**Background**

Spraying contractors and larger farms treat paddies, terraces and orchards where a tractor sinks or cannot turn. They need a battery-powered spraying drone with six rotors that folds, travels on a pickup and is worked all day by two people. It will be refilled and recharged every few minutes, often by gloved, wet hands.

**Goals**

- Carry 20 kg of liquid in a 20 L tank.
- Spray at least 5 L/min over a swath of at least 6 m.
- Stay up for 6 minutes from a full-load take-off, so that one charge empties one tank.
- Fold without tools to within 1.3 m x 0.7 m, and 0.9 m high.
- Let one person change tank and battery within 30 seconds, without tools.
- Keep a full tank seated and connected when it is thrown upward at 2 g.
- Notice obstacles all round, and hold height over the crop, in dust, spray and darkness.

**Constraints**

- 20,000 aircraft a year.
- At most 32 kg with its battery and an empty tank, so that two people can lift it.
- Spray chemicals, rain, dust and daily rinsing with a hose.
- It must take the 110-degree flat-fan tips with a 15 mm flange that growers already stock.
- Production cost of at most 3,500 euros without the battery.
- We are a medium-sized equipment maker. Between our own floor and regular suppliers we can get machined, cast, forged and sheet-metal parts, moulded plastics, fibre composites, rubber and foam, welding, finishing, electronics and catalogue parts.

# The design

**What the air and the pilot ask for**

1. **Thrust.** I budget 27.5 kg with battery. With 20 kg of liquid that is 47.5 kg, or 466 N: 78 N a rotor. I ask each rotor for 132 N at full thrust, 1.7 times hover, for climbing and steering.

2. **Rotor size.** An 838 mm rotor needs 593 W of ideal power at 78 N. At 57 % overall efficiency, six take 6.2 kW, or 120 A at 51.8 V. Six minutes use 12 Ah of an 18 Ah pack. Rotors of 700 mm would shorten the arms, but need 7.4 kW and 14 Ah, which leaves too little reserve.

3. **Motor.** Direct drive avoids a gearbox. Hover asks at most 1,033 W / 262 rad/s = 3.9 N m, against 4.1 N m rated and 6.5 N m peak. Full thrust asks up to 1.7 times that, 6.7 N m before the motor's losses come off, so the peak must be proved on a test stand. The bell turns on a 12 mm shaft in two 6901 bearings.

**Six arms that must pass each other**

4. **Fold directions.** Side arms reach 680 mm from hinge to motor. Folded down from hinges 465 to 578 mm high, they would hit the ground, so they swing level through 113 degrees. At one height they would collide. The front pair therefore sits 113 mm above the rear pair, which leaves about 78 mm between the 35 mm tubes for controllers and blades.

5. **Nose and tail.** These arms are 426 mm long and fold down 70 degrees. At 90 degrees the tail pod would reach 492 mm below a pivot 473 mm high. Thrust pushes these hinges shut.

6. **Lock.** Full thrust puts 132 N x 0.68 m = 90 N m on a side hinge. A sleeve with an M45 x 3 thread wedges a tongue on the root and a half cone on the knuckle together. It takes up wear, where a snap latch would need adjusting. The price is five turns by hand on each arm.

7. **Tubes, decided by cost.** At the knuckle's end a 35 x 1.5 mm tube of 6061-T6 sees 132 N x 594 mm / 1,268 mm³ = 62 MPa. At the 20 mm wire hole it sees about 33 MPa nominal, and up to three times that at the hole's edge. The alloy yields at about 240 MPa; fatigue is to be tested. Carbon tubes of the same size would save about 0.6 kg over six arms. By estimate we are inside 32 kg without them, so the cheaper aluminium stays.

**A frame round two things that lift out**

8. **Tank in the middle, battery behind, electronics and pumps in front.** An emptying tank then shifts the balance little. A single moulded frame would need one very large tool and would carry all fore-and-aft bending in plastic. I use two moulded beams joined by two 40 x 30 x 2 mm aluminium rails. Three front rotors give 396 N about 500 mm ahead of the middle. That is about 100 N m a rail, or 40 MPa at a rivet-nut hole.

9. **Arm seats.** Each root bolts through a wall milled to 3.5 mm onto a steel nut plate. The screw rows are 32 mm apart, so a side arm pulls 90 N m / 32 mm / 2 = 1.4 kN a screw. Nylon threads would not hold that for long. Die-cast floors close the beams below.

10. **Holding the tank down.** The tank drops between funnel guides onto the rails and a drop-in coupling. Tank and liquid weigh 21.4 kg, so 2 g upward gives 420 N. Two turn-buttons are rated at 212 N each. The nose of each sees 212 N x 9.3 mm / 56 mm³ = 35 MPa. A preloaded strap would be tighter, but polyethylene creeps under constant load.

11. **Landing gear.** Two tube trestles stand on skids 506 mm apart. Their braces carry the sensor bracket.

**Spray and sight**

12. **Four pumps, one for each side arm.** One large pump would stop everything when it fails. Eight size 02 tips pass 0.76 L/min each at 2.8 bar, 6.1 L/min in all. Each diaphragm pump sweeps 1.5 mL a turn. At 3 bar its 755 mm² pushes with 226 N on a 1 mm throw: 0.23 N m, against a 0.4 N m peak.

13. **Sensing.** Cameras go blind in spray and darkness. One radar antenna turning in a sealed drum sees all round, and a second array looks down. The drum ends 48 mm above the ground. The legs cross its view in four narrow strips.

14. **Wiring.** A power board and a distribution board feed three arms each through 50 A fuses. Two AWG10 pairs run through the rails. Each arm carries its supply and bus inside the tube.

**How 20,000 a year shapes the pieces**

- Beams, covers, pods, clamps and blades are moulded, so their faces carry draft. Structural ones are PA6-GF30, covers ASA.
- Floors, hinge roots, motor mounts, bases and bells, and heat-shedding lids are die-cast A380. Machining is kept to fits, threads and holes that cannot be cored.
- Knuckles are forged 6061, because they carry a thread and the arm's full moment.
- Rails, arms, legs and braces are sawn tube, drilled in jigs.
- Plates are stamped 5052, except the steel nut plates. The tank is blow-moulded HDPE.
- Beyond the tank, wetted parts are mostly acetal, PP, PVC, FKM and polyurethane hose. Foam and rubber seals protect most of the electronics. The power board has no seal, and folded arms leave open cable ways through which water can reach the distribution and flight boards. All three are therefore to be coated with silicone on both sides, with their contacts masked, and solder joints made later brushed over; the model still shows them bare.

Bought: stators and magnet rings, pump and scan motors, bearings, cells, flow meter, valves, tips, camera, lamps, antennas, plugs, hoses and screws.

**Building it**

1. Bolt the rear hinge roots and power board into the rear beam, then add rails, guides, legs and hooks.
2. Build pumps, meter and boards on the nose plate, and hang it under the front floor.
3. Close the front with its beam, then pin on the finished side arms.
4. Fit the radar, nose and tail arms, then route the remaining cables and hoses.
5. Fit the nose cover and rear floor, close the hood, and fit the blades.
6. Drop in battery and tank, and fit their catches.

**Keeping it working**

- An arm comes off at one pin, once its lock sleeve, plugs, ties and any hose are undone. Its controller leads are soldered at the tip, so the arm is the exchange unit.
- The hood opens over the front plugs, and each pump has a bleed screw.

**Check against the brief**

- 20 kg, 20 L: met. Thrust is 792 N, and the tank holds 21.2 L to the brim.
- 5 L/min: met by calculation, 6.1 L/min by the tips' rating. The 6 m swath is to be tested.
- 6 minutes: met by calculation with 12 of 18 Ah; to be tested in flight. At 6.1 L/min a tank is empty after 3.3 minutes, so one charge is enough.
- Folding without tools: met, as the lock sleeves turn by hand.
- Folded size: missed in width. It is about 1,140 x 570 mm without the rear arms' blades, but about 880 mm wide with them, and 775 mm high over the filler cap.
- Changes within 30 seconds: to be tested in wet gloves. They need no tools, only four turn-buttons.
- Tank at 2 g: met on the catches' strength, with 35 MPa against roughly 100 MPa for damp PA6-GF30. It may rise an estimated 2.7 mm before the catches hold, while the coupling seals for 5 mm; to be tested.
- Sensing: to be tested.
- 32 kg: met by estimate. The budget is 27.5 kg, but adding up the pieces gives an estimated 29.2 kg, which leaves 2.8 kg for the missing catches and holders. A laden hover then takes about 126 A and asks at most the motors' rated 4.1 N m. To be weighed.
- Chemicals and rinsing: to be tested.
- Flat-fan tips: met; the caps clamp a 15 mm flange.
- Cost: not costed. Aluminium tubes, moulded nylon and sawn sections serve it, but the sum against 3,500 euros must be worked out before release.
- 20,000 a year: the processes suit it; tool and supplier capacity has yet to be planned.

What I do not accept, and must change before release (the model still lacks these catches and holders, and a place for the rear blades):

- Nose and tail arms have no detent, so a hand must hold them while unlocked. One that slips can strike a leg or crush fingers, so each of these hinges needs a catch that holds the arm up. The arm pulls with about 6.5 N m, or 325 N at 20 mm from the pin. A catch that bears this, and that a gloved hand can free, has to be worked out.
- Only friction holds folded blades; transport holders are not designed. On a pickup a blade could swing out and hit someone, so each folded pair needs a holder, to be tested on a rough road. Its form has to be worked out together with the place of the rear blades.
- The front hinges keep the rear arms' folded blades from lying along their arms. Turned 30 degrees outward they clear, but from motors 195 mm off the middle they reach another 245 mm: 880 mm across, against 700 mm. They need another place, clear of the nose arm and of each other.

Trade-offs I accept:

- The arms fold in a fixed order, and some blades must be turned aside on the way.
- The battery's lid is bonded to its gasket, so only we can open a pack, by cutting it.

design.py (build123d, millimetres) builds the pieces and their assembly, and ends with product, the parts list, where each made piece names the folder of its shop programs. Its other words: bodies: what moves as one, the first standing still; joins: how the copies of a body hold; joints: a tree, each at 0 in the pose drawn; stops: copies that meet at the end of a range; loops: pins that close a linkage; order: each copy with the way it comes from, and how far; show: about six seconds of the product at work; bends: pressed aside as the other moves; carries: the load of its use; yearly: how many are made in a year; spec: the ratings, loads, sizes and flows of such a product; drives: what moves each axis; tools: tool points with their payload; balances: it walks, flies, swims or balances; harnesses: wires and cables with their ends, holds and runs, cut to length. Part 1 of 5:

FILE: design.py
"""Folding hexacopter for crop spraying, 20 L. The nose points to -y, the aircraft's left is +x."""

from functools import cache
from math import asin, atan, cos, degrees, hypot, pi, radians, sin, tan

from build123d import *


YEARLY = 20000
DRAFT = 1
BOTH = (1, -1)

# Arms
TUBE_D, TUBE_WALL = 35, 1.5
LONG_ARM, SHORT_ARM = 680, 426  # hinge to motor
SWEEP, RISE, CANT = 20, 1.2, 4.5  # side arms fore and aft, all arms upward, side motors inward
SHOULDER_X, SHOULDER_Y, END_Y = 184, 201, 250  # where the arms leave the beams
FRONT_Z, REAR_Z, NOSE_Z, TAIL_Z = 578, 465, 566, 503
SIDE_FOLD, END_FOLD = 113, 70
TUBE_START, TUBE_PAST = 26, 24  # from the hinge, and beyond the motor

# Hinge, with x along the arm and z along the pin
PIVOT, PIN_D, LUG_R, LUG_HALF = 30, 8, 8.5, 19.5
FORK_HALF, FORK_START, FORK_FLOOR, FORK_R = 21, 14, -8.7, 8  # the milled cheeks leave the bushes' flanges 0.2 of play
ROOT_BACK, ROOT_FACE, ROOT_END, TONGUE_END = -14, -9, 34, 44
TONGUE_D, TONGUE_HALF, WEDGE = 50.4, 11.3, 10
ROOT_HALF, ROOT_GAP, ROOT_OUTER, ROOT_INNER, ROOT_R = 25, 20, -28, 39, 14.5
ROOT_PARTING, ROOT_BEVEL = ROOT_BACK + 3, 1.5  # the bevel leads the root into its seat
ROOT_SCREWS = [(16 * a, 16 * b) for a in BOTH for b in BOTH]
CABLE_WAY, NUT_PLATE, NUT_PLATE_T, ROOT_BOSS_D = 24, 43, 5, 10
TUBE_PIN_X, TUBE_PIN_D, TUBE_PIN_L = 48, 4, 6
KNUCKLE_D, KNUCKLE_MOUTH, KNUCKLE_START, KNUCKLE_END = 40, 30, 12, 86
LOCK_D, LOCK_PITCH, LOCK_START, LOCK_TURNS = 45, 3, 54, 5  # M45 x 3
SLEEVE_D, SLEEVE_START, SLEEVE_THREAD, SLEEVE_LIP = 53, 37, (62, KNUCKLE_END + 3.5), 94  # the sleeve has a turn in hand when the cones meet
BUSH_D, BUSH_L = 10, 9.5

# Arm tip, measured from the tube's axis under the motor: rows of z, x0, x1, half width, corner radius
POD = [(-36, -42, 39, 25, 15), (2, -51, 54, 32, 19), (19, -56, 61, 58, 49), (31, -57, 66, 60, 51)]
POD_WALL, POD_RIM = 2, POD[-1][0]
MOUNT_TOP, MOUNT_WALL = 42, 3
MOUNT = [POD[-1], (MOUNT_TOP, -54, 56, 54, 50)]
SADDLES, SADDLE_BOLT, CLAMP_GAP, CAP_FLANGE = (-34, 18), 23, 0.5, 5
POD_SCREWS, PEG_X, PEG_D = (-27, 16), -14, 5
POD_DRAIN_X, DRAIN_D = -35, 5  # at the low end of the pod's floor
LENS_Z, LENS_H, LENS_W = -14, 32, 13
ESC_BACK, ESC_FRONT, ESC_HALF = -192, -60, 23.5
ESC_SKIRT, ESC_DECK, ESC_RIM, ESC_BOARD_Z, ESC_TOP, ESC_SEAT = 11, 19.5, 20.7, 22.5, 32.5, 29
GASKET_T, PHASE_D, PHASE_PITCH = 1.5, 4.6, 6.5  # the lid squeezes its gasket to 1.2
ESC_MID = (ESC_BACK + ESC_FRONT) / 2
WIRE_X, WIRE_HOLE, ARM_TIE_X = -168, 20, -198
STEM_X, STEM_D, STEM_TOP, EAR_Y, CLAMP_L, CLAMP_SEAT = -97, 20, -20, 28.5, 36, 6
HUB_Z, HUB_FLOOR, BRANCH_DROP, BRANCH_H, TEE_Y = -194, -22, 38, 18, 21
NOZZLES = (97, -183)  # from the stem
BRANCH_WALL, NOZZLE_L, NOZZLE_D, NOZZLE_PITCH, NOZZLE_THREAD = 2.5, 34, 18, 1.5, 12
NOZZLE_FLATS, NOZZLE_STUD, STUD_PITCH, HOSE_NUT_Z, BARB_TOP = 14, 14.5, 1, 10, 20  # M8 x 1

# Motor, stator 100 x 15
MOTOR_D, STATOR_D, STATOR_H, STATOR_BORE, STATOR_Z = 108, 100, 15, 66, 53
FOOT_CIRCLE, BASE_D, BASE_H = 54, 72, 28
SHAFT_D, BEARING_D, BEARING_W, BEARING_Z = 12, 24, 6, (44, 61)  # 6901
RING_Z, RING_BORE, BELL_Z, BELL_TOP, BOSS_D = 50, 104, 71, 78, 20
BELL_WEB_TOP, BOSS_FILLET = 6, 1  # the fillet ends under the lower hub plate
PLATE_T, WASHER_T, BLADE_T, WAVE_GAP = 3, 1.6, 6, 0.8
HUB_H, BLADE_Z = 2 * PLATE_T + 2 * WASHER_T + BLADE_T + WAVE_GAP, PLATE_T + WASHER_T + BLADE_T / 2
BLADE_BOLT_D, BLADE_SLEEVE_D, BLADE_WASHER_D = 6, 10, 20  # each bolt clamps both hub plates on a sleeve, so that the plates carry one blade's pull to the other
SHAFT_END, SHAFT_TOP, BOND = 40, BELL_TOP + HUB_H, 0.03  # play for retaining compound
JOURNAL_D = SHAFT_D - 0.02  # slides through both inner rings by hand, and is bonded in them
PROP_D, PROP_PITCH, BLADE_PIVOT, NECK_W, BLADE_FOLD = 838, 229, 32, 26, 134
HUB_PLATE = [(-43, -9), (0, -16), (43, -9), (43, 9), (0, 16), (-43, 9)]
# Blade: distance from the pivot, chord, thickness, rise, share of the pitch angle. The neck lies in line with the pull of spin and lift
BLADE = [(22, NECK_W, BLADE_T, 0, 0), (45, 36, BLADE_T, 0, 0.3), (75, 58, 5.4, 0, 0.8), (110, 72, 4.8, 0, 1), (160, 74, 4.2, 1.5, 1), (220, 68, 3.6, 4, 1),
         (280, 58, 3, 6, 1), (335, 46, 2.4, 7, 1), (368, 34, 2, 8, 1), (PROP_D / 2 - BLADE_PIVOT, 21, 1.7, 8.5, 1)]
BLADE_EDGE, BLADE_DRAFT = 0.45, 2  # half the thickness of both edges, and their draft
CAMBER = 0.06  # of the chord: a rotor lifts 78 N at 2500 rpm and 132 N at 3270 rpm

# Centre frame
BEAM_WALL, SEAT_WALL, SHEET = 4, 3.5, 2  # the wall behind an arm is milled to this where root and nut plate clamp it
RAIL_X, RAIL_W, RAIL_H, RAIL_WALL, RAIL_Z, RAIL_FRONT, RAIL_BACK = 138, 30, 40, 2, 522, -222, 195
RAIL_TOP, RAIL_FACE = RAIL_Z + RAIL_H / 2, RAIL_X + RAIL_W / 2
FRONT_RIM, FRONT_TOP = RAIL_TOP + SHEET, 612
REAR_FLOOR, REAR_RIM, REAR_TOP = 447, 462, RAIL_TOP + BEAM_WALL
PILLAR_L, SKIN_DRAFT, SHUT_DRAFT = RAIL_TOP - RAIL_H - REAR_FLOOR, 2, 3.5
# Front wing: x; y of the face, of the roof's and the belly's front edges, and of the back; back chamfer; heights of belly, seam, crease and roof; wall
WING = [(62, -248, -240, -245, -140, 6, RAIL_TOP, FRONT_RIM, 602, FRONT_TOP, BEAM_WALL),
        (156, -242, -221, -228, -140, 7, RAIL_TOP, 555, 598, FRONT_TOP, BEAM_WALL),
        (196, -245, -230, -233, -152, 9, 548, 560, 597, 609, 3.2),
        (240, -249, -242, -242, -180, 9, 549.8, 564, 596.5, 607, 2.3)]
# Rear shoulder: x; turn of the section; y of front and back; heights of belly and crest; front radius; depth of the crown; wall
SHOULDER = [(0, 0, 125, 249, 452, 549, 4, 35, BEAM_WALL), (60, 0, 125, 249, 452, 549, 4, 37, BEAM_WALL), (110, 0, 125, 245, 450, 549, 4, 50, BEAM_WALL),
            (152, 4, 125, 239, 444, 548, 4, 52, BEAM_WALL), (172, 12, 129, 237, 438, 534, 10, 44, 3.3), (190, 18, 145, 238, 436, 515, 16, 33, 2.4),
            (212, 20, 162, 242, 436, 501, 16, 23, 2.4), (240, 20, 180, 247.5, 436.8, 494, 16, 17, 2.3)]
FLOOR_GATE = 46
WELL_HALF, WELL_BACK = 116, 182  # round the battery
FLOOR_PAD, TAIL_FLOOR = (108, 149, 129, 197), 452  # the flats under the pillars and under the tail bolts
# Fairings over the nose and tail hinges: distance from the middle, half width, height over the arm, corner, wall
NOSE_BROW = [(238, 61, 45, 9, BEAM_WALL), (262, 40, 39, 10, 3.2), (302, 29.5, 31.5, 10, 2.3)]
TAIL_BROW = [(214, 80, 42, 34, BEAM_WALL), (236, 58, 40.5, 27, 3.7), (258, 42, 37, 22, 3), (280, 34, 33.5, 19, 2.7), (302, 31, 31.5, 17.5, 2.3)]
FAIRING_END, FAIRING_WINDOW, PIN_WAY, BROW_SKIRT = 35.5, 26.1, 15, (-20, -13)  # along the hinge; half the opening for the knuckle; hole over the pin; lower edge of the tail fairing
FRONT_BOLTS, REAR_BOLTS, RAIL_WAY, RAIL_WAY_D = (-210, -156), (140, 186), -180, 24
SEAT_RIB, FRONT_SEAT_RIBS, REAR_SEAT_RIBS = 24.5, (57, 37), (30, 28)  # close beside each arm's nut plate: offset, and lengths at the side arms
NOSE_BOLTS, FLOOR_BOLTS, NOSE_BOLT_SINK, FLOOR_BOLT_SINK, TAIL_RIB = [(SEAT_RIB, -230)], [(74, 219)], 10, 16, (SEAT_RIB, 238.5)
COLUMN_D, LIMITER_D, COLUMN_WASHER, ROOF_WASHER = 15, 8, (15, 5.3, 1.2), (18, 5.5, 2)  # the long bolts clamp metal sleeves, not the nylon
SHELL_SCREW_X, SHELL_SCREW_Z, SHELL_PAD = 22, 10, (-33.4, -27.8)  # these screws hold the rear shoulders' tips on the hinge roots
GUIDE_Y, GUIDE_BOLT, GUIDE_T, GUIDE_H, GUIDE_PLAY, GUIDE_HORN = -18.6, 35, 4, 16, 0.5, (94, 94)  # the tank's guides under the rails
GUIDE_BOLTS = (GUIDE_Y - GUIDE_BOLT, GUIDE_Y + GUIDE_BOLT)
GUIDE_BOSS, GUIDE_EDGE = 8, (RAIL_X - 13.5, RAIL_X + 12)  # the bosses hold the hose clear of the tank catch, which bears on the flange between these edges
FRONT_TIE, REAR_TIE, TRUNK_TIE_Z, CLIP_OFFSET, CLIP_T, FEED_D = (80, -174), (74, WELL_BACK, 474), 502, 11, 2.4, 8
HOOD = [[(50, -240), (106, -228), (100, -150)], [(40, -216), (74, -209), (70, -160)]]
HOOD_H, HOOD_VENT_Z, HOOD_SCREW, COVER_WALL = 26, 9, (88, -192), 2.5
FOAM_T, FOAM_FITTED = 2, 1.4  # closed-cell gaskets
RTK_X, RTK_Y, RTK_H, RTK_FOOT, RTK_SCREW = 161, -189, 84, 46, 19
HOOK_Y, HOOK_REACH, HOOK_RISE, HOOK_W, HOOK_BOLT = (-135, 112), 69, 56, 16, 12
HOOK_PAD, HOOK_LIP, HOOK_WEB, HOOK_BELLY = 8.5, 20, 3, 6.5  # the pad, out and down from the tube's middle, leaves a throat of 33 under the springy horn; heights of web and lower rim
# The hook's outline and its pocket: x, y, corner radius
HORN = [(1, -17, 0), (44, -13, 40), (74, 19, 30), (84, 35.8, 1.5), (48.8, 35.8, 18.5), (48.8, 74.2, 18.5), (80, 74.2, 1), (80, 77.5, 1.5), (47, 84, 20), (32, 60, 24), (17, 48, 9), (12, 20, 6), (1, 16, 0)]
HORN_POCKET = [(3, -13.8, 0), (42.6, -10, 37), (71.6, 20.9, 27), (78.4, 32.3, 1), (45.3, 32.3, 22), (45.3, 67, 18), (62.5, 78, 0.8), (48.8, 80.6, 13), (34.5, 58, 26), (19.8, 46.2, 6), (14.6, 17.6, 8), (3, 14, 0)]
RIVET_NUT_D, RIVET_NUT_L = 7, 11  # M5, flush
BOLT_PAIR = (9, -8)  # over and under the middle of a hook or leg socket

# Landing gear
GEAR_Y, TRACK, BASE, SKID_Z = 4, 253, 152, 13
SPLAY, RAKE = 10, 8.4
LEG_D, LEG_WALL, BRACE_D, BRACE_AT, SOCKET_D, GLUE = 20, 1.5, 18, 188, 27, 0.15
LEG_RUN = (RAIL_Z - SKID_Z) / cos(radians(SPLAY)) / cos(radians(RAKE))
LEG_OFF = TRACK - LEG_RUN * sin(radians(SPLAY)) - RAIL_FACE
LEG_FOOT, LEG_L, LEG_SCREW, SOCKET_L, SCREW_SEAT = 8, 487, 52, 72, 15.5
SKID_LEAN = degrees(asin(cos(radians(SPLAY)) * sin(radians(RAKE))))
BRACE_X = TRACK - BRACE_AT * sin(radians(SPLAY))
BRACE_Y = BASE - BRACE_AT * cos(radians(SPLAY)) * sin(radians(RAKE))
BRACE_Z = SKID_Z + BRACE_AT * cos(radians(SPLAY)) * cos(radians(RAKE))
BRACE_L, TEE_L, TEE_W, FOOT_L, BRACKET_BOLT = 415, 44, 36, 48, 14
SKID_D, SKID_L, PAD_L, PAD_SEAT = 10, 590, 52, 42

# Radar
RADAR_D, RADAR_TOP, RADAR_H, RADAR_SCREW_Z = 138, 172, 120, -10
BRACKET_HALF, PLUG_WAY = 27, 13  # the way clears the scan motor's M8 plug
SCAN_SCREWS = [(17, 0), (-17, 0), (0, 17)]
SCAN_SEAL_D, SCAN_SEAL_CORD, SCAN_GROOVE_W, SCAN_GROOVE_H = 42, 1.5, 2, 1.15  # O-ring 42 x 1.5 round the plug's way and the screws
SCAN_STATOR_H, SCAN_ROTOR_H, CARRIER_T, CARRIER_Y, CARRIER_H, CARRIER_HALF = 14, 8, 1.5, 8, 70, 25  # carrier and antenna balance about the scan axis
CARRIER_SCREW, ANTENNA_SCREW_Z, CARRIER_WAY_Y = 15, -56, -2
ANTENNA_T, ANTENNA_FOOT = 15, 36

# Tank: rows of z, half width, y0, y1, corner radius
TANK = [(240, 113, -98, 64, 24), (RAIL_TOP + 8, 119, -104, 66, 24)]
# The head and the ridge that rises out of it as a handle: rows of z, x0, x1, y0, y1, corner radius
TANK_HEAD = [(RAIL_TOP, -170, 170, -136, 80, 40), (672, -172, 172, -134, 80, 48), (707, -143, 128, -74, 24, 22)]
TANK_Y, TANK_WALL = -24, 2.5
RIDGE = [(684, -158, 80, -67, 19, 20), (752, -108, 52, -48, 0, 12)]
GRIP_SLOT = [(-88, 714), (42, 714), (35, 731), (-78, 731)]
HOLLOW = (34, 88, 256, 338, 7)  # in the lower front, each side of the hose: x, heights, depth
RUNNER_X, RUNNER_W, RUNNER_Z, CHANNEL_HALF = 86, 28, 208, 20  # off the aircraft the tank stands on its runners, with its valve clear of the ground
FLUTE_X, FLUTE_HALF, SIDE_RIB = 64, 13, (16, 262, 520)  # back flutes; side ribs: half width, heights
FILLER_X, FILLER_Z, FILLER_TILT, FILLER_D, FILLER_PITCH, FILLER_BORE = 149, 738, 30, 96, 4, 86
NECK_THREAD, CAP_THREAD = (-5, -19), (-17.5, -3)  # the cap comes off in three turns
NECK_L, CAP_SKIRT, CAP_ROOM, CAP_TOP, VENT_D, STRAINER_RIM = 36, 22, 3.5, 6, 12, 1.8
OUTLET_Z, OUTLET_D = 216, 22
SPIGOT_D, SPIGOT_PLAY, SPIGOT_TOP = 16, 1, OUTLET_Z + 11 - RADAR_TOP  # the coupling's spigot reaches up into the tank's valve
SPIGOT_SEAL_D, SPIGOT_SEAL_W, SPIGOT_LIP = 11, 4, SPIGOT_TOP - 5.5
# A catch under each rail turns into a groove in the tank's side. Its arms when shut: heading from outward, length, width
TANK_CATCH_T, TANK_CATCH_BEVEL, TANK_CATCH_SWING, TANK_CATCH_PLAY = 4.5, 1.2, 80, 0.8
CATCH_NOSE, CATCH_LEVER, CATCH_FINGER = (180, 28, 18), (TANK_CATCH_SWING / 2, 38, 12), (TANK_CATCH_SWING / 2 + 270, 19, 12)
TANK_CATCH_PEG, TANK_DETENT_Y = 5, -15  # the finger rides over a rubber pad that stands 1 proud of the guide
LEDGE_Z, LEDGE_RISE = RAIL_TOP - RAIL_H - GUIDE_T - TANK_CATCH_T - TANK_CATCH_PLAY, 0.5  # the side rib ends in a ledge under the nose, just over the groove's floor
GROOVE = [(123, LEDGE_Z - LEDGE_RISE), (108, LEDGE_Z - LEDGE_RISE), (108, 504), (123, 528)]  # x, z; it lies behind rail and guide

# Nose module: rows of depth, then half widths at the bottom, waist and top, and heights of bottom and top
NOSE_Y, NOSE_WAIST = -192, 482
NOSE = [(0, 113, 121, 117, 421, 541), (28, 108, 119, 114, 423, 540), (57, 86, 96, 103, 428, 538)]
NOSE_STEP, NOSE_CREASE, NOSE_LIP = 47, [(62, 505), (130, 530)], (58, 515, 518)  # above the crease the face steps back to this depth; the lip over the brow's slot: half width, heights
CAMERA_BAY, CAMERA_DEPTH = [(28, 410), (23, 457)], 33  # the recess in the lower edge
NOSE_SCREWS = [(110 * a, z) for a in BOTH for z in (480, 520)]
NOSE_SQUEEZE = (0.3, 0.4, 0.7)  # of the seal over each row, 15 to 23 % of its height
NOSE_PLATE_HALF, NOSE_PLATE_Z, NOSE_FLANGE, FLANGE_HALF = 118.5, 396, 26, 115
CHEEK, CHEEK_TAB = [(10, 446), (50, 524)], (30, 102)  # the plate's two gussets: reach and height of their corners; where their tabs start and end
DAMPER_D, DAMPER_H, DAMPER_STUD = 8, 8, 4  # the flight board's rubber mounts
FLANGE_BOLTS = [(side * x, y) for side in BOTH for x, y in ((68, -176), (110, -152))]
CAMERA_Z, LAMP_X, LAMP_Z, LAMP_TILT = 439, 50, 451, 5
NOSE_WINDOW, SPRAY_WAY = (20, 70, -222, -204), (82, -155)  # cable ways in the front floor

# Pumps, measured from the middle of the diaphragm
PUMPS_X, PUMP_Y, PUMP_Z = (105, 35, -35, -105), -166, 379
PUMP_HALF, PUMP_FLANGE, PUMP_H, PUMP_BOLT, HEAD_H, HEAD_FLANGE = 22, 29, 64, 24.5, 21, 3.7
PORT_Z, PORT_D, PORT_SEAT, BLEED_Z, BLEED_L = -10, 10, 18, -26, 10
CHAMBER_D, PISTON_D, PISTON_PEG, DIAPHRAGM_HOLE, BACKING_T = 36, 26, 4, 7, 1.5  # a turn sweeps 1.5 mL, and delivers 1.3 mL at 3 bar
VALVE_RINGS, RING_GROOVE, RING_CORD = (4, 15), 7.7, 1.5  # O-rings 7.5 x 1.5
CRANK_Z, THROW, PUMP_MOTOR_SCREW, PUMP_FIXINGS = 34, 1, 14, (50, 57.5)
CRANK_D, CRANK_BEARING, CRANK_W = 10, 19, 5  # 6800
ROD_L, ROD_LEAN, ROD_HALF, ROD_FIT = hypot(CRANK_Z, THROW), degrees(atan(THROW / CRANK_Z)), 17, 0.1  # the plunger is a connecting rod, drawn at mid-stroke
PUMP_SHAFT_D, END_BEARING, END_BEARING_SINK = 5, 11, 0.4  # 685
MANIFOLD_Y, MANIFOLD_D, MANIFOLD_L, BARB_L, CLIP_TAB = -122, 20, 232, 20, 2
PUMP_MOTOR_D, PUMP_MOTOR_AT, PUMP_MOTOR_SPAN = 28, 16, (19, 60)  # the upright motor: its axis from the flange, its ends over the shaft
METER_Y, METER_SCREW, METER_WEB, METER_PORT = -208, (70, 407), 8, 12.6
METER_UNIONS = [(121, -5, 24), (123, 9.5, 46)]  # where the front and the rear hose leave

# Battery, measured from the middle of its underside
PACK_Y, PACK_Z, PACK_HALF, PACK_DEEP, PACK_H = 131, 330, 108, 46, 217
LIP, LID_H, PLUG_Y, SOCKET_DROP = (120, -47, 97), 19, 74, 14
LID_SCREWS, LID_POST = [(110 * a, y) for a in BOTH for y in (-36, 86)], 9
GRIP_Y, GRIP_HALF, BUTTON, SWITCH_H = 3, 52, (66, 45), 5  # the handle stands over the pack's centre of mass
LID_WALL, LID_CHANNEL, LID_FIN_Y, PACK_PAD = 2, 45, 34, (-18, 45, 56, 32)  # the thermal pad's middle and size
PACK_PIN, PACK_PIN_SHAPE, BAND_H = (95, 70), [(14, 0), (13.7, 15), (6, 24)], 14  # two pins under the lip lead the plug in and take the side loads
CATCH_Y, CATCH_W, CATCH_PIN, CATCH_H, CATCH_GAP, EAR_X = 163, 16, 6, 12, 1.6, 127
CATCH_STOP, CATCH_DETENT = 10.4, 12  # peg and rubber pad, along both axes from the catch's pin
FUSE_Y, FUSE_SPAN, FUSE_Z = -18, 30, 215  # MIDI bolt-down fuse
HANGER_Y, HANGER_W, HANGER_T, HANGER_BOLTS = 147, 32, 3, [(126, 8), (126, -8)]
HANGER_FOOT, HANGER_NECK, HANGER_TAPER = (64, 103), 18, (85, 107, 116, 120)  # foot's width and end; the neck leads the case's ribs in: heights, then x

# Boards: length, width, screw holes
BOARD_T, BOARD_R, STANDOFF = 1.6, 3, 8
BOARDS = {"Controller board": (126, 40, 58, 16), "Distribution board": (112, 46, 52, 19), "Power board": (112, 46, 52, 19), "Flight board": (150, 62, 71, 27),
          "Spray board": (180, 44, 86, 18), "Battery board": (160, 86, 75, 38)}
FRONT_BOARD_Y, REAR_BOARD_Y, FLIGHT_Z, SPRAY_Z, PACK_BOARD_Y, PACK_BOARD_Z = -173, 211, 498, 496, 47, 224
FET_X, FET_H, PHASE_PADS, SUPPLY_PADS, LAMP_PADS, TRUNK_PADS = 26, 2.3, 59, WIRE_X - ESC_MID, WIRE_X - ESC_MID + 5.5, 52
CELL_TABS = [(22, 14), (-22, 14)]
# Plated holes and slots for thick wires, blades and tabs: x, y, length, width
PLATED = {"Controller board": [(SUPPLY_PADS, 2.6 * k, 2.8, 2.8) for k in BOTH] + [(PHASE_PADS, PHASE_PITCH * k, 2.8, 2.8) for k in (1, 0, -1)],
          "Power board": [(20 * k, REAR_BOARD_Y - PACK_Y - PLUG_Y, 16, 2) for k in BOTH] + [(TRUNK_PADS * side, 2 + 3.2 * k, 3.5, 3.5) for side in BOTH for k in BOTH],
          "Battery board": [(20 * k, PLUG_Y - PACK_BOARD_Y, 16, 2) for k in BOTH] + [(x, y - PACK_BOARD_Y, 18, 2) for x, y in CELL_TABS]}
# Sockets, in each board's own coordinates. An arm's outlet: supply, bus, the supply's turn
FRONT_OUTLETS = [((15, -4), (25, -4), 90), ((-15, -4), (-25, -4), 90), ((0, 14), (0, 3), 0)]
REAR_OUTLETS = [((41, -9), (30, -8), 90), ((-41, -9), (-30, -8), 90), ((-16, -16), (-16, -7), 0)]
TRUNK_BUS, FLIGHT_OUTLET, SPRAY_OUTLET = (40, -18), (-24, -18), (36, 17.5)
SPRAY_SOCKETS = {"supply": -69, "pump 1": -50, "pump 2": -28, "meter": 0, "pump 3": 22, "pump 4": 42, "level": 58, "radar": 71}
FLIGHT_SOCKETS = {"supply": (-34, -10), "camera": (0, -10), "lamp": (LAMP_X + 4, -10), "rtk": (56, 23), "radio": (42, 25)}
CELLS, SENSE_SOCKETS = 14, [(-75.5, 0), (-75.5, -22)]
PHASE_AMPS, ARM_AMPS, TRUNK_AMPS = 32, 28, 44  # at the rotors' rated torque

UP, DOWN, EAST, WEST, AFT, FORE = (0, 0, 1), (0, 0, -1), (1, 0, 0), (-1, 0, 0), (0, 1, 0), (0, -1, 0)
ADD, CUT, KEEP = Mode.ADD, Mode.SUBTRACT, Mode.INTERSECT

# Each arm: where it leaves the beam, heading, roll of the hinge, cant of the motor, reach, heading of the blades
ARMS = {"front left": ((SHOULDER_X, -SHOULDER_Y, FRONT_Z), -SWEEP, 0, -CANT, LONG_ARM, -20),
        "front right": ((-SHOULDER_X, -SHOULDER_Y, FRONT_Z), 180 + SWEEP, 180, CANT, LONG_ARM, 50),
        "rear left": ((SHOULDER_X, SHOULDER_Y, REAR_Z), SWEEP, 180, CANT, LONG_ARM, 5),
        "rear right": ((-SHOULDER_X, SHOULDER_Y, REAR_Z), 180 - SWEEP, 0, -CANT, LONG_ARM, 35),
        "nose": ((0, -END_Y, NOSE_Z), -90, -90, 0, SHORT_ARM, 100),
        "tail": ((0, END_Y, TAIL_Z), 90, -90, 0, SHORT_ARM, 10)}
ARM_FRAMES = [Pos(arm[0]) * Rot(Z=arm[1]) * Rot(Y=-RISE) * Pos(-ROOT_BACK, 0, 0) for arm in ARMS.values()]
HINGES = [frame * Rot(X=arm[2]) for frame, arm in zip(ARM_FRAMES, ARMS.values())]
FRONT_ARMS, REAR_ARMS = (0, 1, 4), (2, 3, 5)


# ---------------------------------------------------------------- Sketches and features

def lean(height, angle=DRAFT):
    return height * tan(radians(angle))


def radial(radius, angle, x=0, y=0):
    return x + radius * cos(radians(angle)), y + radius * sin(radians(angle))


def corners(x, y):
    return [(a * x, b * y) for a in BOTH for b in BOTH]


def six_corners(flats):
    return [radial(flats / 2 / cos(pi / 6), angle) for angle in range(0, 360, 60)]


def both_sides(points):
    return [*points, *[(-x, y) for x, y in reversed(points)]]


def inset(points, by):
    """The corners of a polygon whose sides have moved inward."""
    ring = [Vector(p) for p in points]
    hand = 1 if sum(a.cross(b).Z for a, b in zip(ring, ring[1:] + ring[:1])) > 0 else -1
    normals = [Vector(0, 0, hand).cross(b - a).normalized() for a, b in zip(ring, ring[1:] + ring[:1])]
    moved = [p + (m + n) * (by / (1 + m.dot(n))) for p, m, n in zip(ring, normals[-1:] + normals, normals)]
    return [(p.X, p.Y) for p in moved]


def figure(z, points, r=0, plane=Plane.XY):
    """A polygon with rounded corners, z above the plane; r is one radius, or one for each corner."""
    anticlockwise = sum(a[0] * b[1] - a[1] * b[0] for a, b in zip(points, points[1:] + points[:1])) > 0
    with BuildSketch(plane.offset(z)) as outline:
        Polygon(*(points if anticlockwise else points[::-1]), align=None)
        radii = r if isinstance(r, list) else [r] * len(points)
        for radius in set(radii) - {0}:
            fillet([outline.vertices().sort_by_distance(p)[0] for p, own in zip(points, radii) if own == radius], radius)
    return outline.sketch


def pane(z, x0, x1, y0, y1, r=0, plane=Plane.XY):
    return figure(z, [(x0, y0), (x1, y0), (x1, y1), (x0, y1)], r, plane)


def stack(rows, mode=ADD, plane=Plane.XY):
    """A loft through rounded rectangles."""
    loft([pane(*row, plane=plane) for row in rows], ruled=True, mode=mode)


def prism(z0, z1, points, r=0, draft=0, mode=ADD, plane=Plane.XY):
    """A polygon drawn from z0 to z1; with draft it narrows on the way."""
    if draft:
        less = lean(abs(z1 - z0), draft)
        loft([figure(z0, points, r, plane), figure(z1, inset(points, less), r, plane)], ruled=True, mode=mode)
    else:
        extrude(figure(z0, points, r, plane), z1 - z0, dir=plane.z_dir, mode=mode)


def block(z0, z1, x0, x1, y0, y1, r=0, draft=0, mode=ADD, plane=Plane.XY):
    if draft and r:
        less = lean(abs(z1 - z0), draft)
        stack([(z0, x0, x1, y0, y1, r), (z1, x0 + less, x1 - less, y0 + less, y1 - less, r - less)], mode, plane)
    else:
        prism(z0, z1, [(x0, y0), (x1, y0), (x1, y1), (x0, y1)], r, draft, mode, plane)


def hoop(profile, at=(0, 0, 0), way=UP, mode=ADD):
    """Revolves a closed profile of (diameter, distance along the axis)."""
    seat = Plane(at, z_dir=way)
    section = Plane(at, x_dir=seat.x_dir, z_dir=-seat.y_dir)
    revolve(figure(0, [(d / 2, z) for d, z in profile], plane=section), Axis(at, way), mode=mode)


def turned(profile, at=(0, 0, 0), way=UP, mode=ADD):
    hoop([(0, profile[0][1]), *profile, (0, profile[-1][1])], at, way, mode)


def post(at, d, length, way=UP, draft=0, mode=ADD):
    turned([(d, 0), (d - 2 * lean(length, draft), length)], at, way, mode)


def bore(at, d, depth, way=UP, draft=0):
    post(at, d, depth, way, draft, CUT)


def pilot(at, d, depth, way=UP):
    """A cored hole that is d across halfway down."""
    bore(at, d + lean(depth, 0.6), depth, way, 0.6)


def minor(d, pitch):
    """The bore of a metric nut."""
    return round(d - 1.0826 * pitch, 1)


def make_ring(outside, inside, length):
    with BuildPart() as ring:
        with BuildSketch():
            Circle(outside / 2)
            Circle(inside / 2, mode=CUT)
        extrude(amount=length)
    return ring.part


# ---------------------------------------------------------------- Centre frame

def even(rows, count):
    """Rows at even steps, on curves that pass through the given ones and never overshoot them."""
    rates = [[(v - u) / (b[0] - a[0]) for u, v in zip(a, b)] for a, b in zip(rows, rows[1:])]
    slopes = [rates[0], *([2 * p * q / (p + q) if p * q > 0 else 0 for p, q in zip(a, b)] for a, b in zip(rates, rates[1:])), rates[-1]]
    out = []
    for i in range(count):
        x = rows[0][0] + i * (rows[-1][0] - rows[0][0]) / (count - 1)
        k = max(k for k, row in enumerate(rows[:-1]) if row[0] <= x)
        h = rows[k + 1][0] - rows[k][0]
        t = (x - rows[k][0]) / h
        out.append([(1 + 2 * t) * (1 - t) ** 2 * a + t * (1 - t) ** 2 * h * p + t * t * (3 - 2 * t) * b + t * t * (t - 1) * h * q for a, b, p, q in zip(*rows[k:k + 2], *slopes[k:k + 2])])
    return out


def vault(feet, rise, shoulders, under=0, curved=True):
    """A section that stands on two feet and rises (or hangs) with draft. Each shoulder, (across, up), is rounded or chamfered; under lengthens the feet."""
    up, edges, ends = Vector(UP if rise > 0 else DOWN), [], []
    for foot, other, (across, high) in zip(feet, feet[::-1], shoulders):
        inward = (Vector(other) - Vector(foot)).normalized()
        toe, spring, corner = (Vector(foot) + up * z + inward * lean(z, SKIN_DRAFT) for z in (-under, abs(rise) - high, abs(rise)))
        crest = corner + inward * across
        edges += [Edge.make_line(toe, spring), Edge.make_bezier(spring, spring + (corner - spring) * 0.55, crest + (corner - crest) * 0.55, crest) if curved else Edge.make_line(spring, crest)]
        ends.append((toe, crest))
    return Wire([*edges[:2], Edge.make_line(ends[0][1], ends[1][1]), *edges[:1:-1], Edge.make_line(ends[1][0], ends[0][0])])


@cache
def wing_skin(half, depth):
    """The front beam (half 1) or its floor (-1), so many walls under the outside."""
    sections = []
    for x, face, roof_edge, belly_edge, back, bevel, belly, seam, crease, roof, wall in [(-x, *rest) for x, *rest in WING[::-1]] + WING:
        wall = depth * (wall if half > 0 else SHEET)
        feet = [(x, y, seam - FRONT_RIM) for y in (face + wall, back - wall)]
        if half > 0:
            shoulders = [(roof_edge - face - 0.55 * wall, roof - crease - 0.55 * wall), (bevel - 0.55 * wall,) * 2]
            sections.append(vault(feet, roof - seam - wall, shoulders, depth, False))
        else:
            low, chine = belly + wall, seam - 1 + 0.42 * wall
            outline = [(face + wall - lean(2, 4), seam + 1), (face + wall, chine), (belly_edge + 0.42 * wall, low), (back - (seam - belly) / 2 - 0.6 * wall, low), (back - wall, chine), (back - wall + lean(2, 4), seam + 1)]
            sections.append(Wire.make_polygon([(x, y, max(z, low + 0.3 * (k not in (2, 3))) - FRONT_RIM - (k in (0, 5) and not depth)) for k, (y, z) in enumerate(outline)]))
    return Solid.make_loft(sections, ruled=True)


@cache
def shoulder_skin(half, depth):
    """The rear beam (half 1) or its floor (-1), so many walls under the outside."""
    rows, sections = even([(-x, -turn, *rest) for x, turn, *rest in SHOULDER[:0:-1]] + SHOULDER, 41), []
    for k, (x, turn, front, back, belly, crest, lip, crown, wall) in enumerate(rows):
        before, after = rows[max(k - 1, 0)], rows[min(k + 1, len(rows) - 1)]
        wall = depth * (wall if half > 0 else SHEET)
        at_front, at_back, at_belly, at_crest = (wall * hypot(1, (b - a) / (after[0] - before[0])) for a, b in zip(before[2:6], after[2:6]))
        feet = [(x - lean(y - SHOULDER_Y, turn), y, 0) for y in (front + at_front, back - at_back)]
        if half > 0:
            rise, shoulders = crest - at_crest - REAR_RIM, [(lip - 0.7 * wall,) * 2, (crown - wall, 1.5 * crown - 8 - wall)]
        else:
            keel = 0.68 * (REAR_RIM - belly) - wall
            rise, shoulders = belly + at_belly - REAR_RIM, [(lip - 0.7 * wall,) * 2, (keel, keel)]
        sections.append(vault(feet, rise, shoulders, depth))
    return Solid.make_loft(sections)


def beam_levels(end):
    """Heights of the front (-1) or rear (1) beam over its rim: roof, side arms, nose or tail arm."""
    return [z - FRONT_RIM for z in (FRONT_TOP, FRONT_Z, NOSE_Z)] if end < 0 else [z - REAR_RIM for z in (REAR_TOP, REAR_Z, TAIL_Z)]


def brow_skin(end, depth):
    sections = [vault([(side * (half - depth * wall * 1.15), end * y, 0) for side in BOTH], beam_levels(end)[2] + high - depth * wall, [(corner - 0.6 * depth * wall,) * 2] * 2, depth, end > 0)
                for y, half, high, corner, wall in (NOSE_BROW if end < 0 else TAIL_BROW)]
    return Solid.make_loft(sections, ruled=end < 0)


def at_shoulder(end, side, points):
    """Points of a side hinge, seen from above."""
    spots = [radial(y, SWEEP - 90, *radial(x - ROOT_BACK, SWEEP, SHOULDER_X, SHOULDER_Y)) for x, y in points]
    return [(side * x, end * y) for x, y in spots]


def fairing_ends(end, half, mode=CUT):
    """Ends the skins at the lock sleeves, and along the roots' cheeks."""
    seam = WING[-1][7] - FRONT_RIM if end < 0 else 0
    for side in BOTH:
        beyond = at_shoulder(end, side, [(FAIRING_END, -60), (FAIRING_END, 19), (-2, 19 + FAIRING_END), (-2, 90), (90, 90), (90, -60)])
        loft([figure(seam + half * z, inset(beyond, -lean(z, SHUT_DRAFT))) for z in (-12, 70)], ruled=True, mode=mode)
    if half > 0:
        tip = END_Y - ROOT_BACK + FAIRING_END + lean(beam_levels(end)[2] + BROW_SKIRT[1], SHUT_DRAFT)
        prism(-60, 60, [(end * y, z) for y, z in [(tip, -2), (tip + 30, -2), (tip + 30, 98), (tip - lean(100, SHUT_DRAFT), 98)]], mode=mode, plane=Plane.YZ)


def seat_face(z):
    """Where a seat wall's face lies along the hinge as moulded, at a height over the arm; the seat is milled into it."""
    return ROOT_BACK + 0.55 + lean(z, 0.55)


def knuckle_windows(end, half, mode=CUT):
    """The fairings are open on the side to which the arms fold."""
    arm = beam_levels(end)[1]
    if half > 0:
        rim = (WING[2][7] - FRONT_RIM if end < 0 else 0) - arm - 3
        edge = [(z, seat_face(z) + lean(max(z - rim, 0), SHUT_DRAFT - 0.5)) for z in (FAIRING_WINDOW, rim, -40)]
    else:
        edge = [(z, seat_face(0) - lean(z, SHUT_DRAFT)) for z in (-FAIRING_WINDOW, 40)]
    rows = [(z, x, lean(half * (z - FAIRING_WINDOW), SHUT_DRAFT)) for z, x in edge]
    for side in BOTH:
        loft([figure(arm + z, at_shoulder(end, side, [(x, 4 + less), (44 - less, 4 + less), (44 - less, 80 - less), (x, 80 - less)])) for z, x, less in rows], ruled=True, mode=mode)


def pin_ways(end, half, mode=CUT):
    draft, depth = SHUT_DRAFT if half > 0 else 0, 24
    for side in BOTH:
        (x, y), = at_shoulder(end, side, [(-half * lean(ROOT_HALF + 3, RISE), PIVOT)])
        post((x, y, beam_levels(end)[1] + half * 50), PIN_WAY + 2 * lean(depth, draft), depth, (0, 0, -half), draft, mode)


def tail_skirt(mode=CUT):
    """Lifts the tail fairing's edge over the hinge pin."""
    arm, (near, far) = beam_levels(1)[2], BROW_SKIRT
    face = [(END_Y - ROOT_BACK + seat_face(z) + lean(arm + z + 2, SHUT_DRAFT), arm + z) for z in (-arm - 2, near)]
    prism(-60, 60, [*face, (TAIL_BROW[-1][0] + 4, arm + far), (TAIL_BROW[-1][0] + 8, -2)], mode=mode, plane=Plane.YZ)


@cache
def beam_body(end, half=1, depth=0):
    """The front (-1) or rear (1) beam (half 1) or its floor (-1) as a solid, so many walls under the outside."""
    wall, top = depth * (BEAM_WALL if half > 0 else SHEET), beam_levels(end)[0]
    with BuildPart() as body:
        add((wing_skin if end < 0 else shoulder_skin)(half, depth))
        if half > 0:
            add(brow_skin(end, depth))
        if end < 0 < half:
            for x, y in both_sides([(RTK_X, RTK_Y)]):
                turned([(RTK_FOOT + 12 - 2 * wall, top - 10 - wall), (RTK_FOOT + 2 - 2 * wall, top - wall)], (x, y, 0))  # level seats for the antennas
        if end > 0 > half:
            for side in BOTH:
                x0, x1, y0, y1 = FLOOR_PAD
                block(-3, REAR_FLOOR - SHEET + wall - REAR_RIM, *sorted((side * (x0 + wall), side * (x1 - wall))), y0 + wall, y1 - wall, 6 - wall, 4)
            for x, y in both_sides(FLOOR_BOLTS):
                turned([(22 - wall, TAIL_FLOOR - SHEET + wall - REAR_RIM), (40 - 3 * wall, -3)], (x, y, 0))
        if end > 0:
            stack([(half * z, -WELL_HALF - by, WELL_HALF + by, 60, WELL_BACK + by, 4 + by) for z in (-3, 100) for by in [wall + lean(z, RISE if half > 0 else SKIN_DRAFT)]], CUT)
            block(top - wall, top + 20, -300, 300, 0, 400, mode=CUT)
    return body.part


def bolt_way(x, y, z0, z1):
    """A hole for a bolt's sleeve, cored from both ends."""
    waist, more = LIMITER_D + 0.1, lean(z1 - z0, 0.6)
    turned([(waist + more, z0), (waist, (z0 + z1) / 2), (waist + more, z1)], (x, y, 0), mode=CUT)


def board_holes(name, x=0, y=0):
    return [(x + a, y + b) for a, b in corners(*BOARDS[name][2:])]


POWER_BOSSES = board_holes("Power board", 0, REAR_BOARD_Y)
FRONT_COLUMNS = both_sides([*[(RAIL_X, y) for y in FRONT_BOLTS], *NOSE_BOLTS])
RTK_SCREWS = both_sides([radial(RTK_SCREW, a - SWEEP, RTK_X, RTK_Y) for a in (90, 270)])


SEAT_POCKET = [(ROOT_OUTER + ROOT_BEVEL - 0.9, ROOT_R - 0.6), (ROOT_INNER + 13, 7.5)], ROOT_HALF + 1.4 - ROOT_BEVEL  # both ends with their radii; half width


def seat_plane(i, rim):
    return Plane(Pos(0, 0, -rim) * HINGES[i] * Plane.YZ.offset(ROOT_BACK).location)


def root_seats(arms, rim):
    """Each hinge root's seat is milled, with its cable way and the holes for its four bosses, so that the arm points true"""
    ((near, near_r), (far, far_r)), half = SEAT_POCKET
    with BuildPart() as seats:
        for i in arms:
            seat = seat_plane(i, rim)
            prism(0, 4, [(near, -half), (far, -half), (far, half), (near, half)], [near_r, far_r, far_r, near_r], plane=seat)
            for d, at in [(CABLE_WAY, (0, 0)), *[(ROOT_BOSS_D, at) for at in ROOT_SCREWS]]:
                post(seat.from_local_coords((*at, 1)), d, SEAT_WALL + 2, -seat.z_dir)
    add(seats.part, mode=CUT)


@cache
def seat_walls(end):
    """A wall across each fairing carries the hinge root, and two ribs stand behind it"""
    top, side_z, end_z = beam_levels(end)
    plate = NUT_PLATE / 2 + 1  # the inner face is square to the arm up to here
    faces, end_faces = ([(z, ROOT_BACK - SEAT_WALL - lean(min(z, plate), RISE) - lean(max(z - plate, 0), 0.55), seat_face(z)) for z in (low, plate, 90)] for low in (-60, -end_z))
    with BuildPart() as walls:
        for side in BOTH:
            loft([figure(side_z + z, at_shoulder(end, side, [(inner, -60), (outer, -60), (outer, 80), (inner, 80)])) for z, inner, outer in faces], ruled=True)
            for hand, length in zip(BOTH, FRONT_SEAT_RIBS if end < 0 else REAR_SEAT_RIBS):
                y = hand * SEAT_RIB
                prism(top, side_z - 36, at_shoulder(end, side, [(ROOT_BACK - length, y - 1.9), (ROOT_BACK - 2, y - 1.9), (ROOT_BACK - 2, y + 1.9), (ROOT_BACK - length, y + 1.9)]), draft=0.55)
        stack([(end_z + z, -56 - lean(z), 56 + lean(z), *sorted(end * (END_Y - ROOT_BACK + x) for x in (inner, outer))) for z, inner, outer in end_faces])
        for x, y in both_sides([TAIL_RIB]) if end > 0 else ():  # these ribs and their tenons lead the tail arm's moment into roof and floor
            block(top, -12, x - 2.3, x + 2.3, y - 4.2, END_Y, draft=0.55)
    return walls.part


def gate_land(x, y, width, height, out=1):
    """A square land on a rim, at which the gate is cut off flush"""
    block(0, height, x - width / 2, x + width / 2, *sorted((y - 1.5 * out, y + 0.2 * out)))

def make_front_beam(machined=True):
    height = FRONT_TOP - FRONT_RIM
    with BuildPart() as beam:
        add(beam_body(-1))
        with BuildPart(mode=CUT):
            add(beam_body(-1, 1, 1))
            for x, y in FRONT_COLUMNS:
                bore((x, y, height), COLUMN_D, height, DOWN, 0.6)
            for x, y in both_sides(NOSE_BOLTS):  # these ribs lead the nose arm's moment into roof and floor
                block(height, 0, x - 2.2, x + 2.2, -END_Y, y, draft=0.55, mode=CUT)
                bore((x, y, height), COLUMN_WASHER[0] + 8.5, NOSE_BOLT_SINK + 3, DOWN, DRAFT)
            add(seat_walls(-1), mode=CUT)
            for x, y in both_sides([HOOD_SCREW]) + RTK_SCREWS:
                bore((x, y, height), 7.5, 13.5, DOWN, DRAFT)
        add(seat_walls(-1) & beam_body(-1, -1, 1.2))
        for x, y in both_sides([(RAIL_X, y) for y in FRONT_BOLTS]):
            post((x, y, 12), COLUMN_D - 1.6, 12, DOWN, 0.6)  # the columns stand on the floor
        gate_land(0, WING[0][4], 8, 2.8)
        fairing_ends(-1, 1)
        knuckle_windows(-1, 1)
        pin_ways(-1, 1)
        for x, y in FRONT_COLUMNS:
            bolt_way(x, y, 0, height)
        for x, y in both_sides([HOOD_SCREW]) + RTK_SCREWS:
            pilot((x, y, height), 2.3, 12, DOWN)
        for x, y in both_sides(NOSE_BOLTS):
            bore((x, y, height), COLUMN_WASHER[0] + 3.5, NOSE_BOLT_SINK, DOWN, DRAFT)
        for x, y in both_sides([(RTK_X, RTK_Y)]):
            bore((x, y, height), 6.5, BEAM_WALL, DOWN)
        block(height, height - BEAM_WALL, -66, 66, -216, -158, 18, 3, CUT)  # hatch
        for x, y in both_sides([(FRONT_TIE[0], FRONT_TIE[1] + 4.5 * side) for side in BOTH]):
            block(height, height - BEAM_WALL, x - 3, x + 3, y - 1.5, y + 1.5, 1, 3, CUT)  # slots for a cable tie
        if machined:
            root_seats(FRONT_ARMS, FRONT_RIM)
    return beam.part


def rail_window(side, mode=ADD):
    x, top = side * RAIL_X, RAIL_TOP - REAR_RIM
    block(-90, -135, x - RAIL_W / 2 - 0.3, x + RAIL_W / 2 + 0.3, top - RAIL_H - 0.4, top, mode=mode, plane=Plane.XZ)


REAR_TIE_HOLES = [(Vector(x, REAR_TIE[1], z + up - REAR_RIM), 5, Vector(AFT)) for z in (REAR_TIE[2], TRUNK_TIE_Z) for x, up in corners(REAR_TIE[0], 6)]
SHELL_SEATS = [HINGES[i] * Plane((SHELL_SCREW_X, SHELL_PAD[0], up * hand * SHELL_SCREW_Z), z_dir=FORE).location for up in BOTH for i, hand in ((2, -1), (3, 1))]


def shell_holes(half):
    return [(seat.position - Vector(0, 0, REAR_RIM), 3.4, -Plane(seat).z_dir) for seat in (SHELL_SEATS[:2] if half > 0 else SHELL_SEATS[2:])]


def shell_pads(half, drilled):
    """Under each shell screw the wall is flat outside, and lies on the hinge root inside."""
    (outside, inside), x = SHELL_PAD, SHELL_SCREW_X
    screw = abs(shell_holes(half)[0][0].Z)
    for side in BOTH:
        rib, pad = ([(x - w, a), (x + w, a), (x + w, b), (x - w, b)] for w, a, b in ((3.5, outside, inside - lean(screw, 0.6)), (4.5, outside - lean(screw), outside + 2)))
        prism(0, half * (screw + 4.5), at_shoulder(1, side, pad), draft=DRAFT)
        with BuildPart() as backing:
            loft([figure(half * z, at_shoulder(1, side, inset(rib, -lean(z, 0.6)))) for z in (0, 40)], ruled=True)
            add(beam_body(1, half, 0.6), mode=KEEP)
        add(backing.part)
    for at, d, way in shell_holes(half) if drilled else ():
        bore(at - way, d, 7, way)


def tail_tenons(play=0):
    return [(x - 1.25 - play, x + 1.25 + play, y - 3 - play, y + 3 + play) for x, y in both_sides([TAIL_RIB])]


def make_rear_beam(machined=True):
    height, floor = REAR_TOP - REAR_RIM, TAIL_FLOOR - REAR_RIM
    with BuildPart() as beam:
        add(beam_body(1))
        with BuildPart(mode=CUT):
            add(beam_body(1, 1, 1))
            for x, y in both_sides(FLOOR_BOLTS):
                bore((x, y, height), COLUMN_WASHER[0] + 7, FLOOR_BOLT_SINK + BEAM_WALL, DOWN, DRAFT)
            for x, y in both_sides([PACK_PIN]):
                turned([(d + 5.9, z + drop) for (d, z), drop in zip(PACK_PIN_SHAPE, (0, 1, 3))], (x, PACK_Y + y, height), DOWN, CUT)
            add(seat_walls(1), mode=CUT)
            for x, y in POWER_BOSSES:
                bore((x, y, height), 6.8, BEAM_WALL + SOCKET_DROP, DOWN, DRAFT)
        add(seat_walls(1) & beam_body(1, -1, 1.2))
        for tenon in tail_tenons():
            block(-6, SHOULDER[0][4] - REAR_RIM, *tenon, 1, DRAFT)
        gate_land(RAIL_X, SHOULDER[0][2], 10, 2.9, -1)
        fairing_ends(1, 1)
        knuckle_windows(1, 1)
        pin_ways(1, 1)
        tail_skirt()
        shell_pads(1, machined)
        for x, y in POWER_BOSSES:
            pilot((x, y, height - BEAM_WALL - SOCKET_DROP), 2.3, SOCKET_DROP - 1)
        for x, y in both_sides(FLOOR_BOLTS):
            post((x, y, height - FLOOR_BOLT_SINK - 1), COLUMN_D - 0.4, height - FLOOR_BOLT_SINK - 1 - floor, DOWN, 0.6)
            bolt_way(x, y, floor, height)
            bore((x, y, height), COLUMN_WASHER[0] + 1, FLOOR_BOLT_SINK, DOWN, DRAFT)
        with BuildPart(mode=CUT):
            for side in BOTH:
                rail_window(side)
                for y in REAR_BOLTS:
                    post((side * RAIL_X, y, height), 5.5, BEAM_WALL, DOWN)
                post((side * RAIL_X, CATCH_Y, height), CATCH_PIN + 0.5, BEAM_WALL, DOWN)
                turned([(d + 0.9, z) for d, z in PACK_PIN_SHAPE], (side * PACK_PIN[0], PACK_Y + PACK_PIN[1], height), DOWN)
                post((side * 42, PACK_Y + PLUG_Y, height), 4.5, BEAM_WALL, DOWN)
                post((side * 42, PACK_Y + PLUG_Y, height), 8.5, 1.5, DOWN)
        for side in BOTH:
            post((side * (RAIL_X + CATCH_STOP), CATCH_Y - CATCH_STOP, height), 5, 9, draft=DRAFT)  # stops the catch both shut and open
        block(height, height - BEAM_WALL, -34.5, 34.5, PACK_Y + PLUG_Y - 10.5, PACK_Y + PLUG_Y + 10.5, 2, 2, CUT)  # battery socket
        if machined:
            root_seats(REAR_ARMS, REAR_RIM)
            with BuildPart(mode=CUT):
                for at, d, way in REAR_TIE_HOLES:
                    post(at - way, d, BEAM_WALL + 3, way)
    return beam.part


NOSE_WINDOWS = [(*sorted(side * x for x in NOSE_WINDOW[:2]), *NOSE_WINDOW[2:]) for side in BOTH]
FRONT_FLOOR_HOLES = [(5.6, FRONT_COLUMNS), (4.6, FLANGE_BOLTS), (RAIL_WAY_D, both_sides([(RAIL_X, RAIL_WAY)])), (16, [SPRAY_WAY])]
REAR_FLOOR_HOLES = [(5.8, both_sides([(RAIL_X, y) for y in REAR_BOLTS])), (4.6, both_sides([(x, HANGER_Y + y) for x, y in HANGER_BOLTS]))]
HUB_BOSSES = board_holes("Distribution board", 0, FRONT_BOARD_Y)


def make_plate(outline, r, thickness, holes):
    with BuildPart() as plate:
        prism(0, thickness, outline, r)
        for d, places in holes:
            with Locations(*places):
                Hole(d / 2)
    return plate.part


def floor_shell(end):
    add(beam_body(end, -1))
    add(beam_body(end, -1, 1), mode=CUT)
    fairing_ends(end, -1)
    knuckle_windows(end, -1)
    pin_ways(end, -1)


def cored_holes(holes, z):
    with BuildPart() as pins:
        for d, places in holes:
            for x, y in places:
                post((x, y, z), d + 2 * lean(SHEET, 3), SHEET, DOWN, 3)
    add(pins.part, mode=CUT)


def make_front_floor(machined=True):
    with BuildPart() as floor:
        floor_shell(-1)
        gate_land(0, WING[0][4], FLOOR_GATE + 2, -1.9)
        cored_holes(FRONT_FLOOR_HOLES, 0)
        for window in NOSE_WINDOWS:
            block(0, -SHEET, *window, 6, 3, CUT)
        for x, y in HUB_BOSSES:
            post((x, y, 0), 7, STANDOFF - SHEET, draft=3)
            if machined:
                bore((x, y, -SHEET), 3, STANDOFF)
    return floor.part


def make_rear_floor(machined=True):
    with BuildPart() as floor:
        floor_shell(1)
        gate_land(0, SHOULDER[0][3], FLOOR_GATE + 2, -1.9)
        cored_holes(REAR_FLOOR_HOLES, REAR_FLOOR - REAR_RIM)
        cored_holes([(5.8, both_sides(FLOOR_BOLTS))], TAIL_FLOOR - REAR_RIM)
        for slot in tail_tenons(0.6):
            block(-6, -12, *slot, 1.4, 3, CUT)
        shell_pads(-1, machined)
    return floor.part


def hook_z(end):
    """The height of the front (-1) or rear (1) hook's foot: a folded arm lies 1.5 below its root."""
    return (FRONT_Z if end > 0 else REAR_Z) - 1.5 - end * HOOK_RISE


def rail_side_holes():
    leg_y = BASE - (RAIL_Z - SKID_Z) * tan(radians(RAKE))
    legs = [(GEAR_Y + end * (leg_y - up * sin(radians(RAKE))), up * cos(radians(RAKE))) for end in BOTH for up in BOLT_PAIR]
    return legs + [(y, hook_z(end) - RAIL_Z + end * up) for y, end in zip(HOOK_Y, (-1, 1)) for up in BOLT_PAIR]


def make_side_rail():
    with BuildPart() as rail:
        with BuildSketch(Plane.XZ.offset(-RAIL_BACK)):
            RectangleRounded(RAIL_W, RAIL_H, RAIL_WALL + 0.5)
            RectangleRounded(RAIL_W - 2 * RAIL_WALL, RAIL_H - 2 * RAIL_WALL, 0.5, mode=CUT)
        extrude(amount=RAIL_BACK - RAIL_FRONT)
        for y in FRONT_BOLTS + REAR_BOLTS:
            bore((0, y, -RAIL_H / 2), RIVET_NUT_D, RAIL_H)
        bore((0, RAIL_WAY, 0), RAIL_WAY_D, RAIL_H)
        bore((0, CATCH_Y, 0), RIVET_NUT_D, RAIL_H)
        for y in (*GUIDE_BOLTS, GUIDE_Y):
            bore((0, y, 0), RIVET_NUT_D, RAIL_H, DOWN)
        for y, z in rail_side_holes():
            bore((-RAIL_W / 2, y, z), RIVET_NUT_D, RAIL_W, EAST)
    return rail.part


def hood_body(wall=0):
    loft([figure(z, inset(both_sides(half), by), 8) for z, half, by in zip((0, HOOD_H - wall), HOOD, (1.4 * wall, 0.6 * wall))], ruled=True)


def make_hood():
    with BuildPart() as hood:
        hood_body()
        with BuildPart(mode=CUT):
            hood_body(COVER_WALL)
            block(0, FOAM_FITTED, -120, 120, -250, -140)  # the rim lies on the gasket, the screws' bosses on the beam
            block(HOOD_H, HOOD_VENT_Z - COVER_WALL, -36.7, 36.7, -245, -217.5, 2, DRAFT, CUT)
            for x, y in both_sides([HOOD_SCREW]):
                bore((x, y, HOOD_H), 12.5, HOOD_H, DOWN, DRAFT)
        for x, y in both_sides([HOOD_SCREW]):
            turned([(3.3, 0), (3.3, COVER_WALL), (7.5, COVER_WALL), (8.5, HOOD_H)], (x, y, 0), mode=CUT)
        for x in range(-30, 31, 12):
            block(HOOD_H, HOOD_VENT_Z, x - 4.2, x + 4.2, -245, -220, 2, DRAFT, CUT)  # the grille is blind, and drains forward
    return hood.part


HOOD_GASKET, HOOD_GASKET_WINDOW = inset(both_sides(HOOD[0]), -0.5), both_sides([(68, -219), (78, -200), (78, -184), (86, -181.5), (86, -157)])
HOOD_GASKET_HOLES = [(12, both_sides([HOOD_SCREW]))]


def make_hood_gasket():
    with BuildPart() as gasket:
        add(make_plate(HOOD_GASKET, 8, FOAM_T, HOOD_GASKET_HOLES))
        prism(0, FOAM_T, HOOD_GASKET_WINDOW, 2, mode=CUT)
    return gasket.part


def make_antenna_cap():
    with BuildPart() as cap:
        turned([(RTK_FOOT, 0), (RTK_FOOT - 1, 8), (38, 13), (36, 25), (33, 27), (21, RTK_H - 3), (17, RTK_H)])
        turned([(26, 0), (25, 38), (16.5, RTK_H - 4), (14, RTK_H - 2)], mode=CUT)
        with BuildPart(mode=CUT):
            turned([(RTK_FOOT - 5, 0), (RTK_FOOT - 6, 7), (33.5, 12), (31.5, 24), (28.5, 26), (24, 42)])
            for side in BOTH:
                bore((0, side * RTK_SCREW, 45), 12.4, 45, DOWN, DRAFT)
        for side in BOTH:
            turned([(3.3, 0), (3.3, COVER_WALL)], (0, side * RTK_SCREW, 0), mode=CUT)
            block(45, COVER_WALL, -4.2, 4.2, *sorted((side * (RTK_SCREW - 4), side * 32)), 4, DRAFT, CUT)
    return cap.part


def make_arm_hook(drilled=True):
    """A swept horn that takes a folded side arm. x runs out from the rail's face, y up."""
    with BuildPart() as hook:
        for z0, z1, outline, mode in ((0, HOOK_W, HORN, ADD), (HOOK_W, HOOK_WEB, HORN_POCKET, CUT)):
            prism(z0, z1, [(x, y) for x, y, r in outline], [r for x, y, r in outline], 0.6, mode)
        prism(20, 100, [(-20, HOOK_BELLY), (14, HOOK_BELLY), (31, HOOK_W), (-20, HOOK_W)], mode=CUT, plane=Plane.YZ)  # the key reaches the bolts over the lower rim
        prism(10, 20, [(4, HOOK_W), (20, HOOK_BELLY), (20, HOOK_W)], mode=CUT, plane=Plane.XZ)
        block(0, HOOK_W + 4, 0, 4, -18, 17, draft=0.5)
        for up in BOLT_PAIR if drilled else ():
            bore((-1, up, HOOK_BOLT), 5.5, 6, EAST)
    return hook.part


# ---------------------------------------------------------------- Landing gear

LEG_DOWN = Vector(sin(radians(SPLAY)), 0, -cos(radians(SPLAY)))
LEG_ACROSS = Vector(cos(radians(SPLAY)), 0, -sin(radians(SPLAY)))  # the level, seen from the leg
SKID_WAY = Vector(cos(radians(SKID_LEAN)), 0, -sin(radians(SKID_LEAN)))
LEG_HOLES = (BRACE_AT - LEG_FOOT, LEG_RUN - LEG_SCREW - LEG_FOOT)


def socket(floor, d, depth, way):
    """A cored seat for a bonded tube, with a lead-in."""
    mouth = d + GLUE + 2 * lean(depth, 0.55)
    turned([(d + GLUE, 0), (mouth, depth - 0.6), (mouth + 1.2, depth)], floor, way, CUT)


def make_leg():
    with BuildPart() as leg:
        add(make_ring(LEG_D, LEG_D - 2 * LEG_WALL, LEG_L))
        for z in LEG_HOLES:
            bore((0, 0, z), 3.3, LEG_D, LEG_ACROSS)
    return leg.part


def seat_flats(d, slant, drawn, side, mode=ADD):
    """Where the two cores of a leaning through seat meet; the flats also take the glue."""
    wide = lean(TEE_W / 2, slant) + 0.8
    stack([(side * z, -wide - more, wide + more, -d / 2 - GLUE - more, d / 2 + GLUE + more) for z, more in ((0, 0), (TEE_W, lean(TEE_W, 0.6)))], mode, drawn)


def slanted_seat(d, way, slant, drawn):
    bore(way * (-TEE_W / 2), d + GLUE, TEE_W, way)
    for side in BOTH:
        seat_flats(d, slant, drawn, side, CUT)
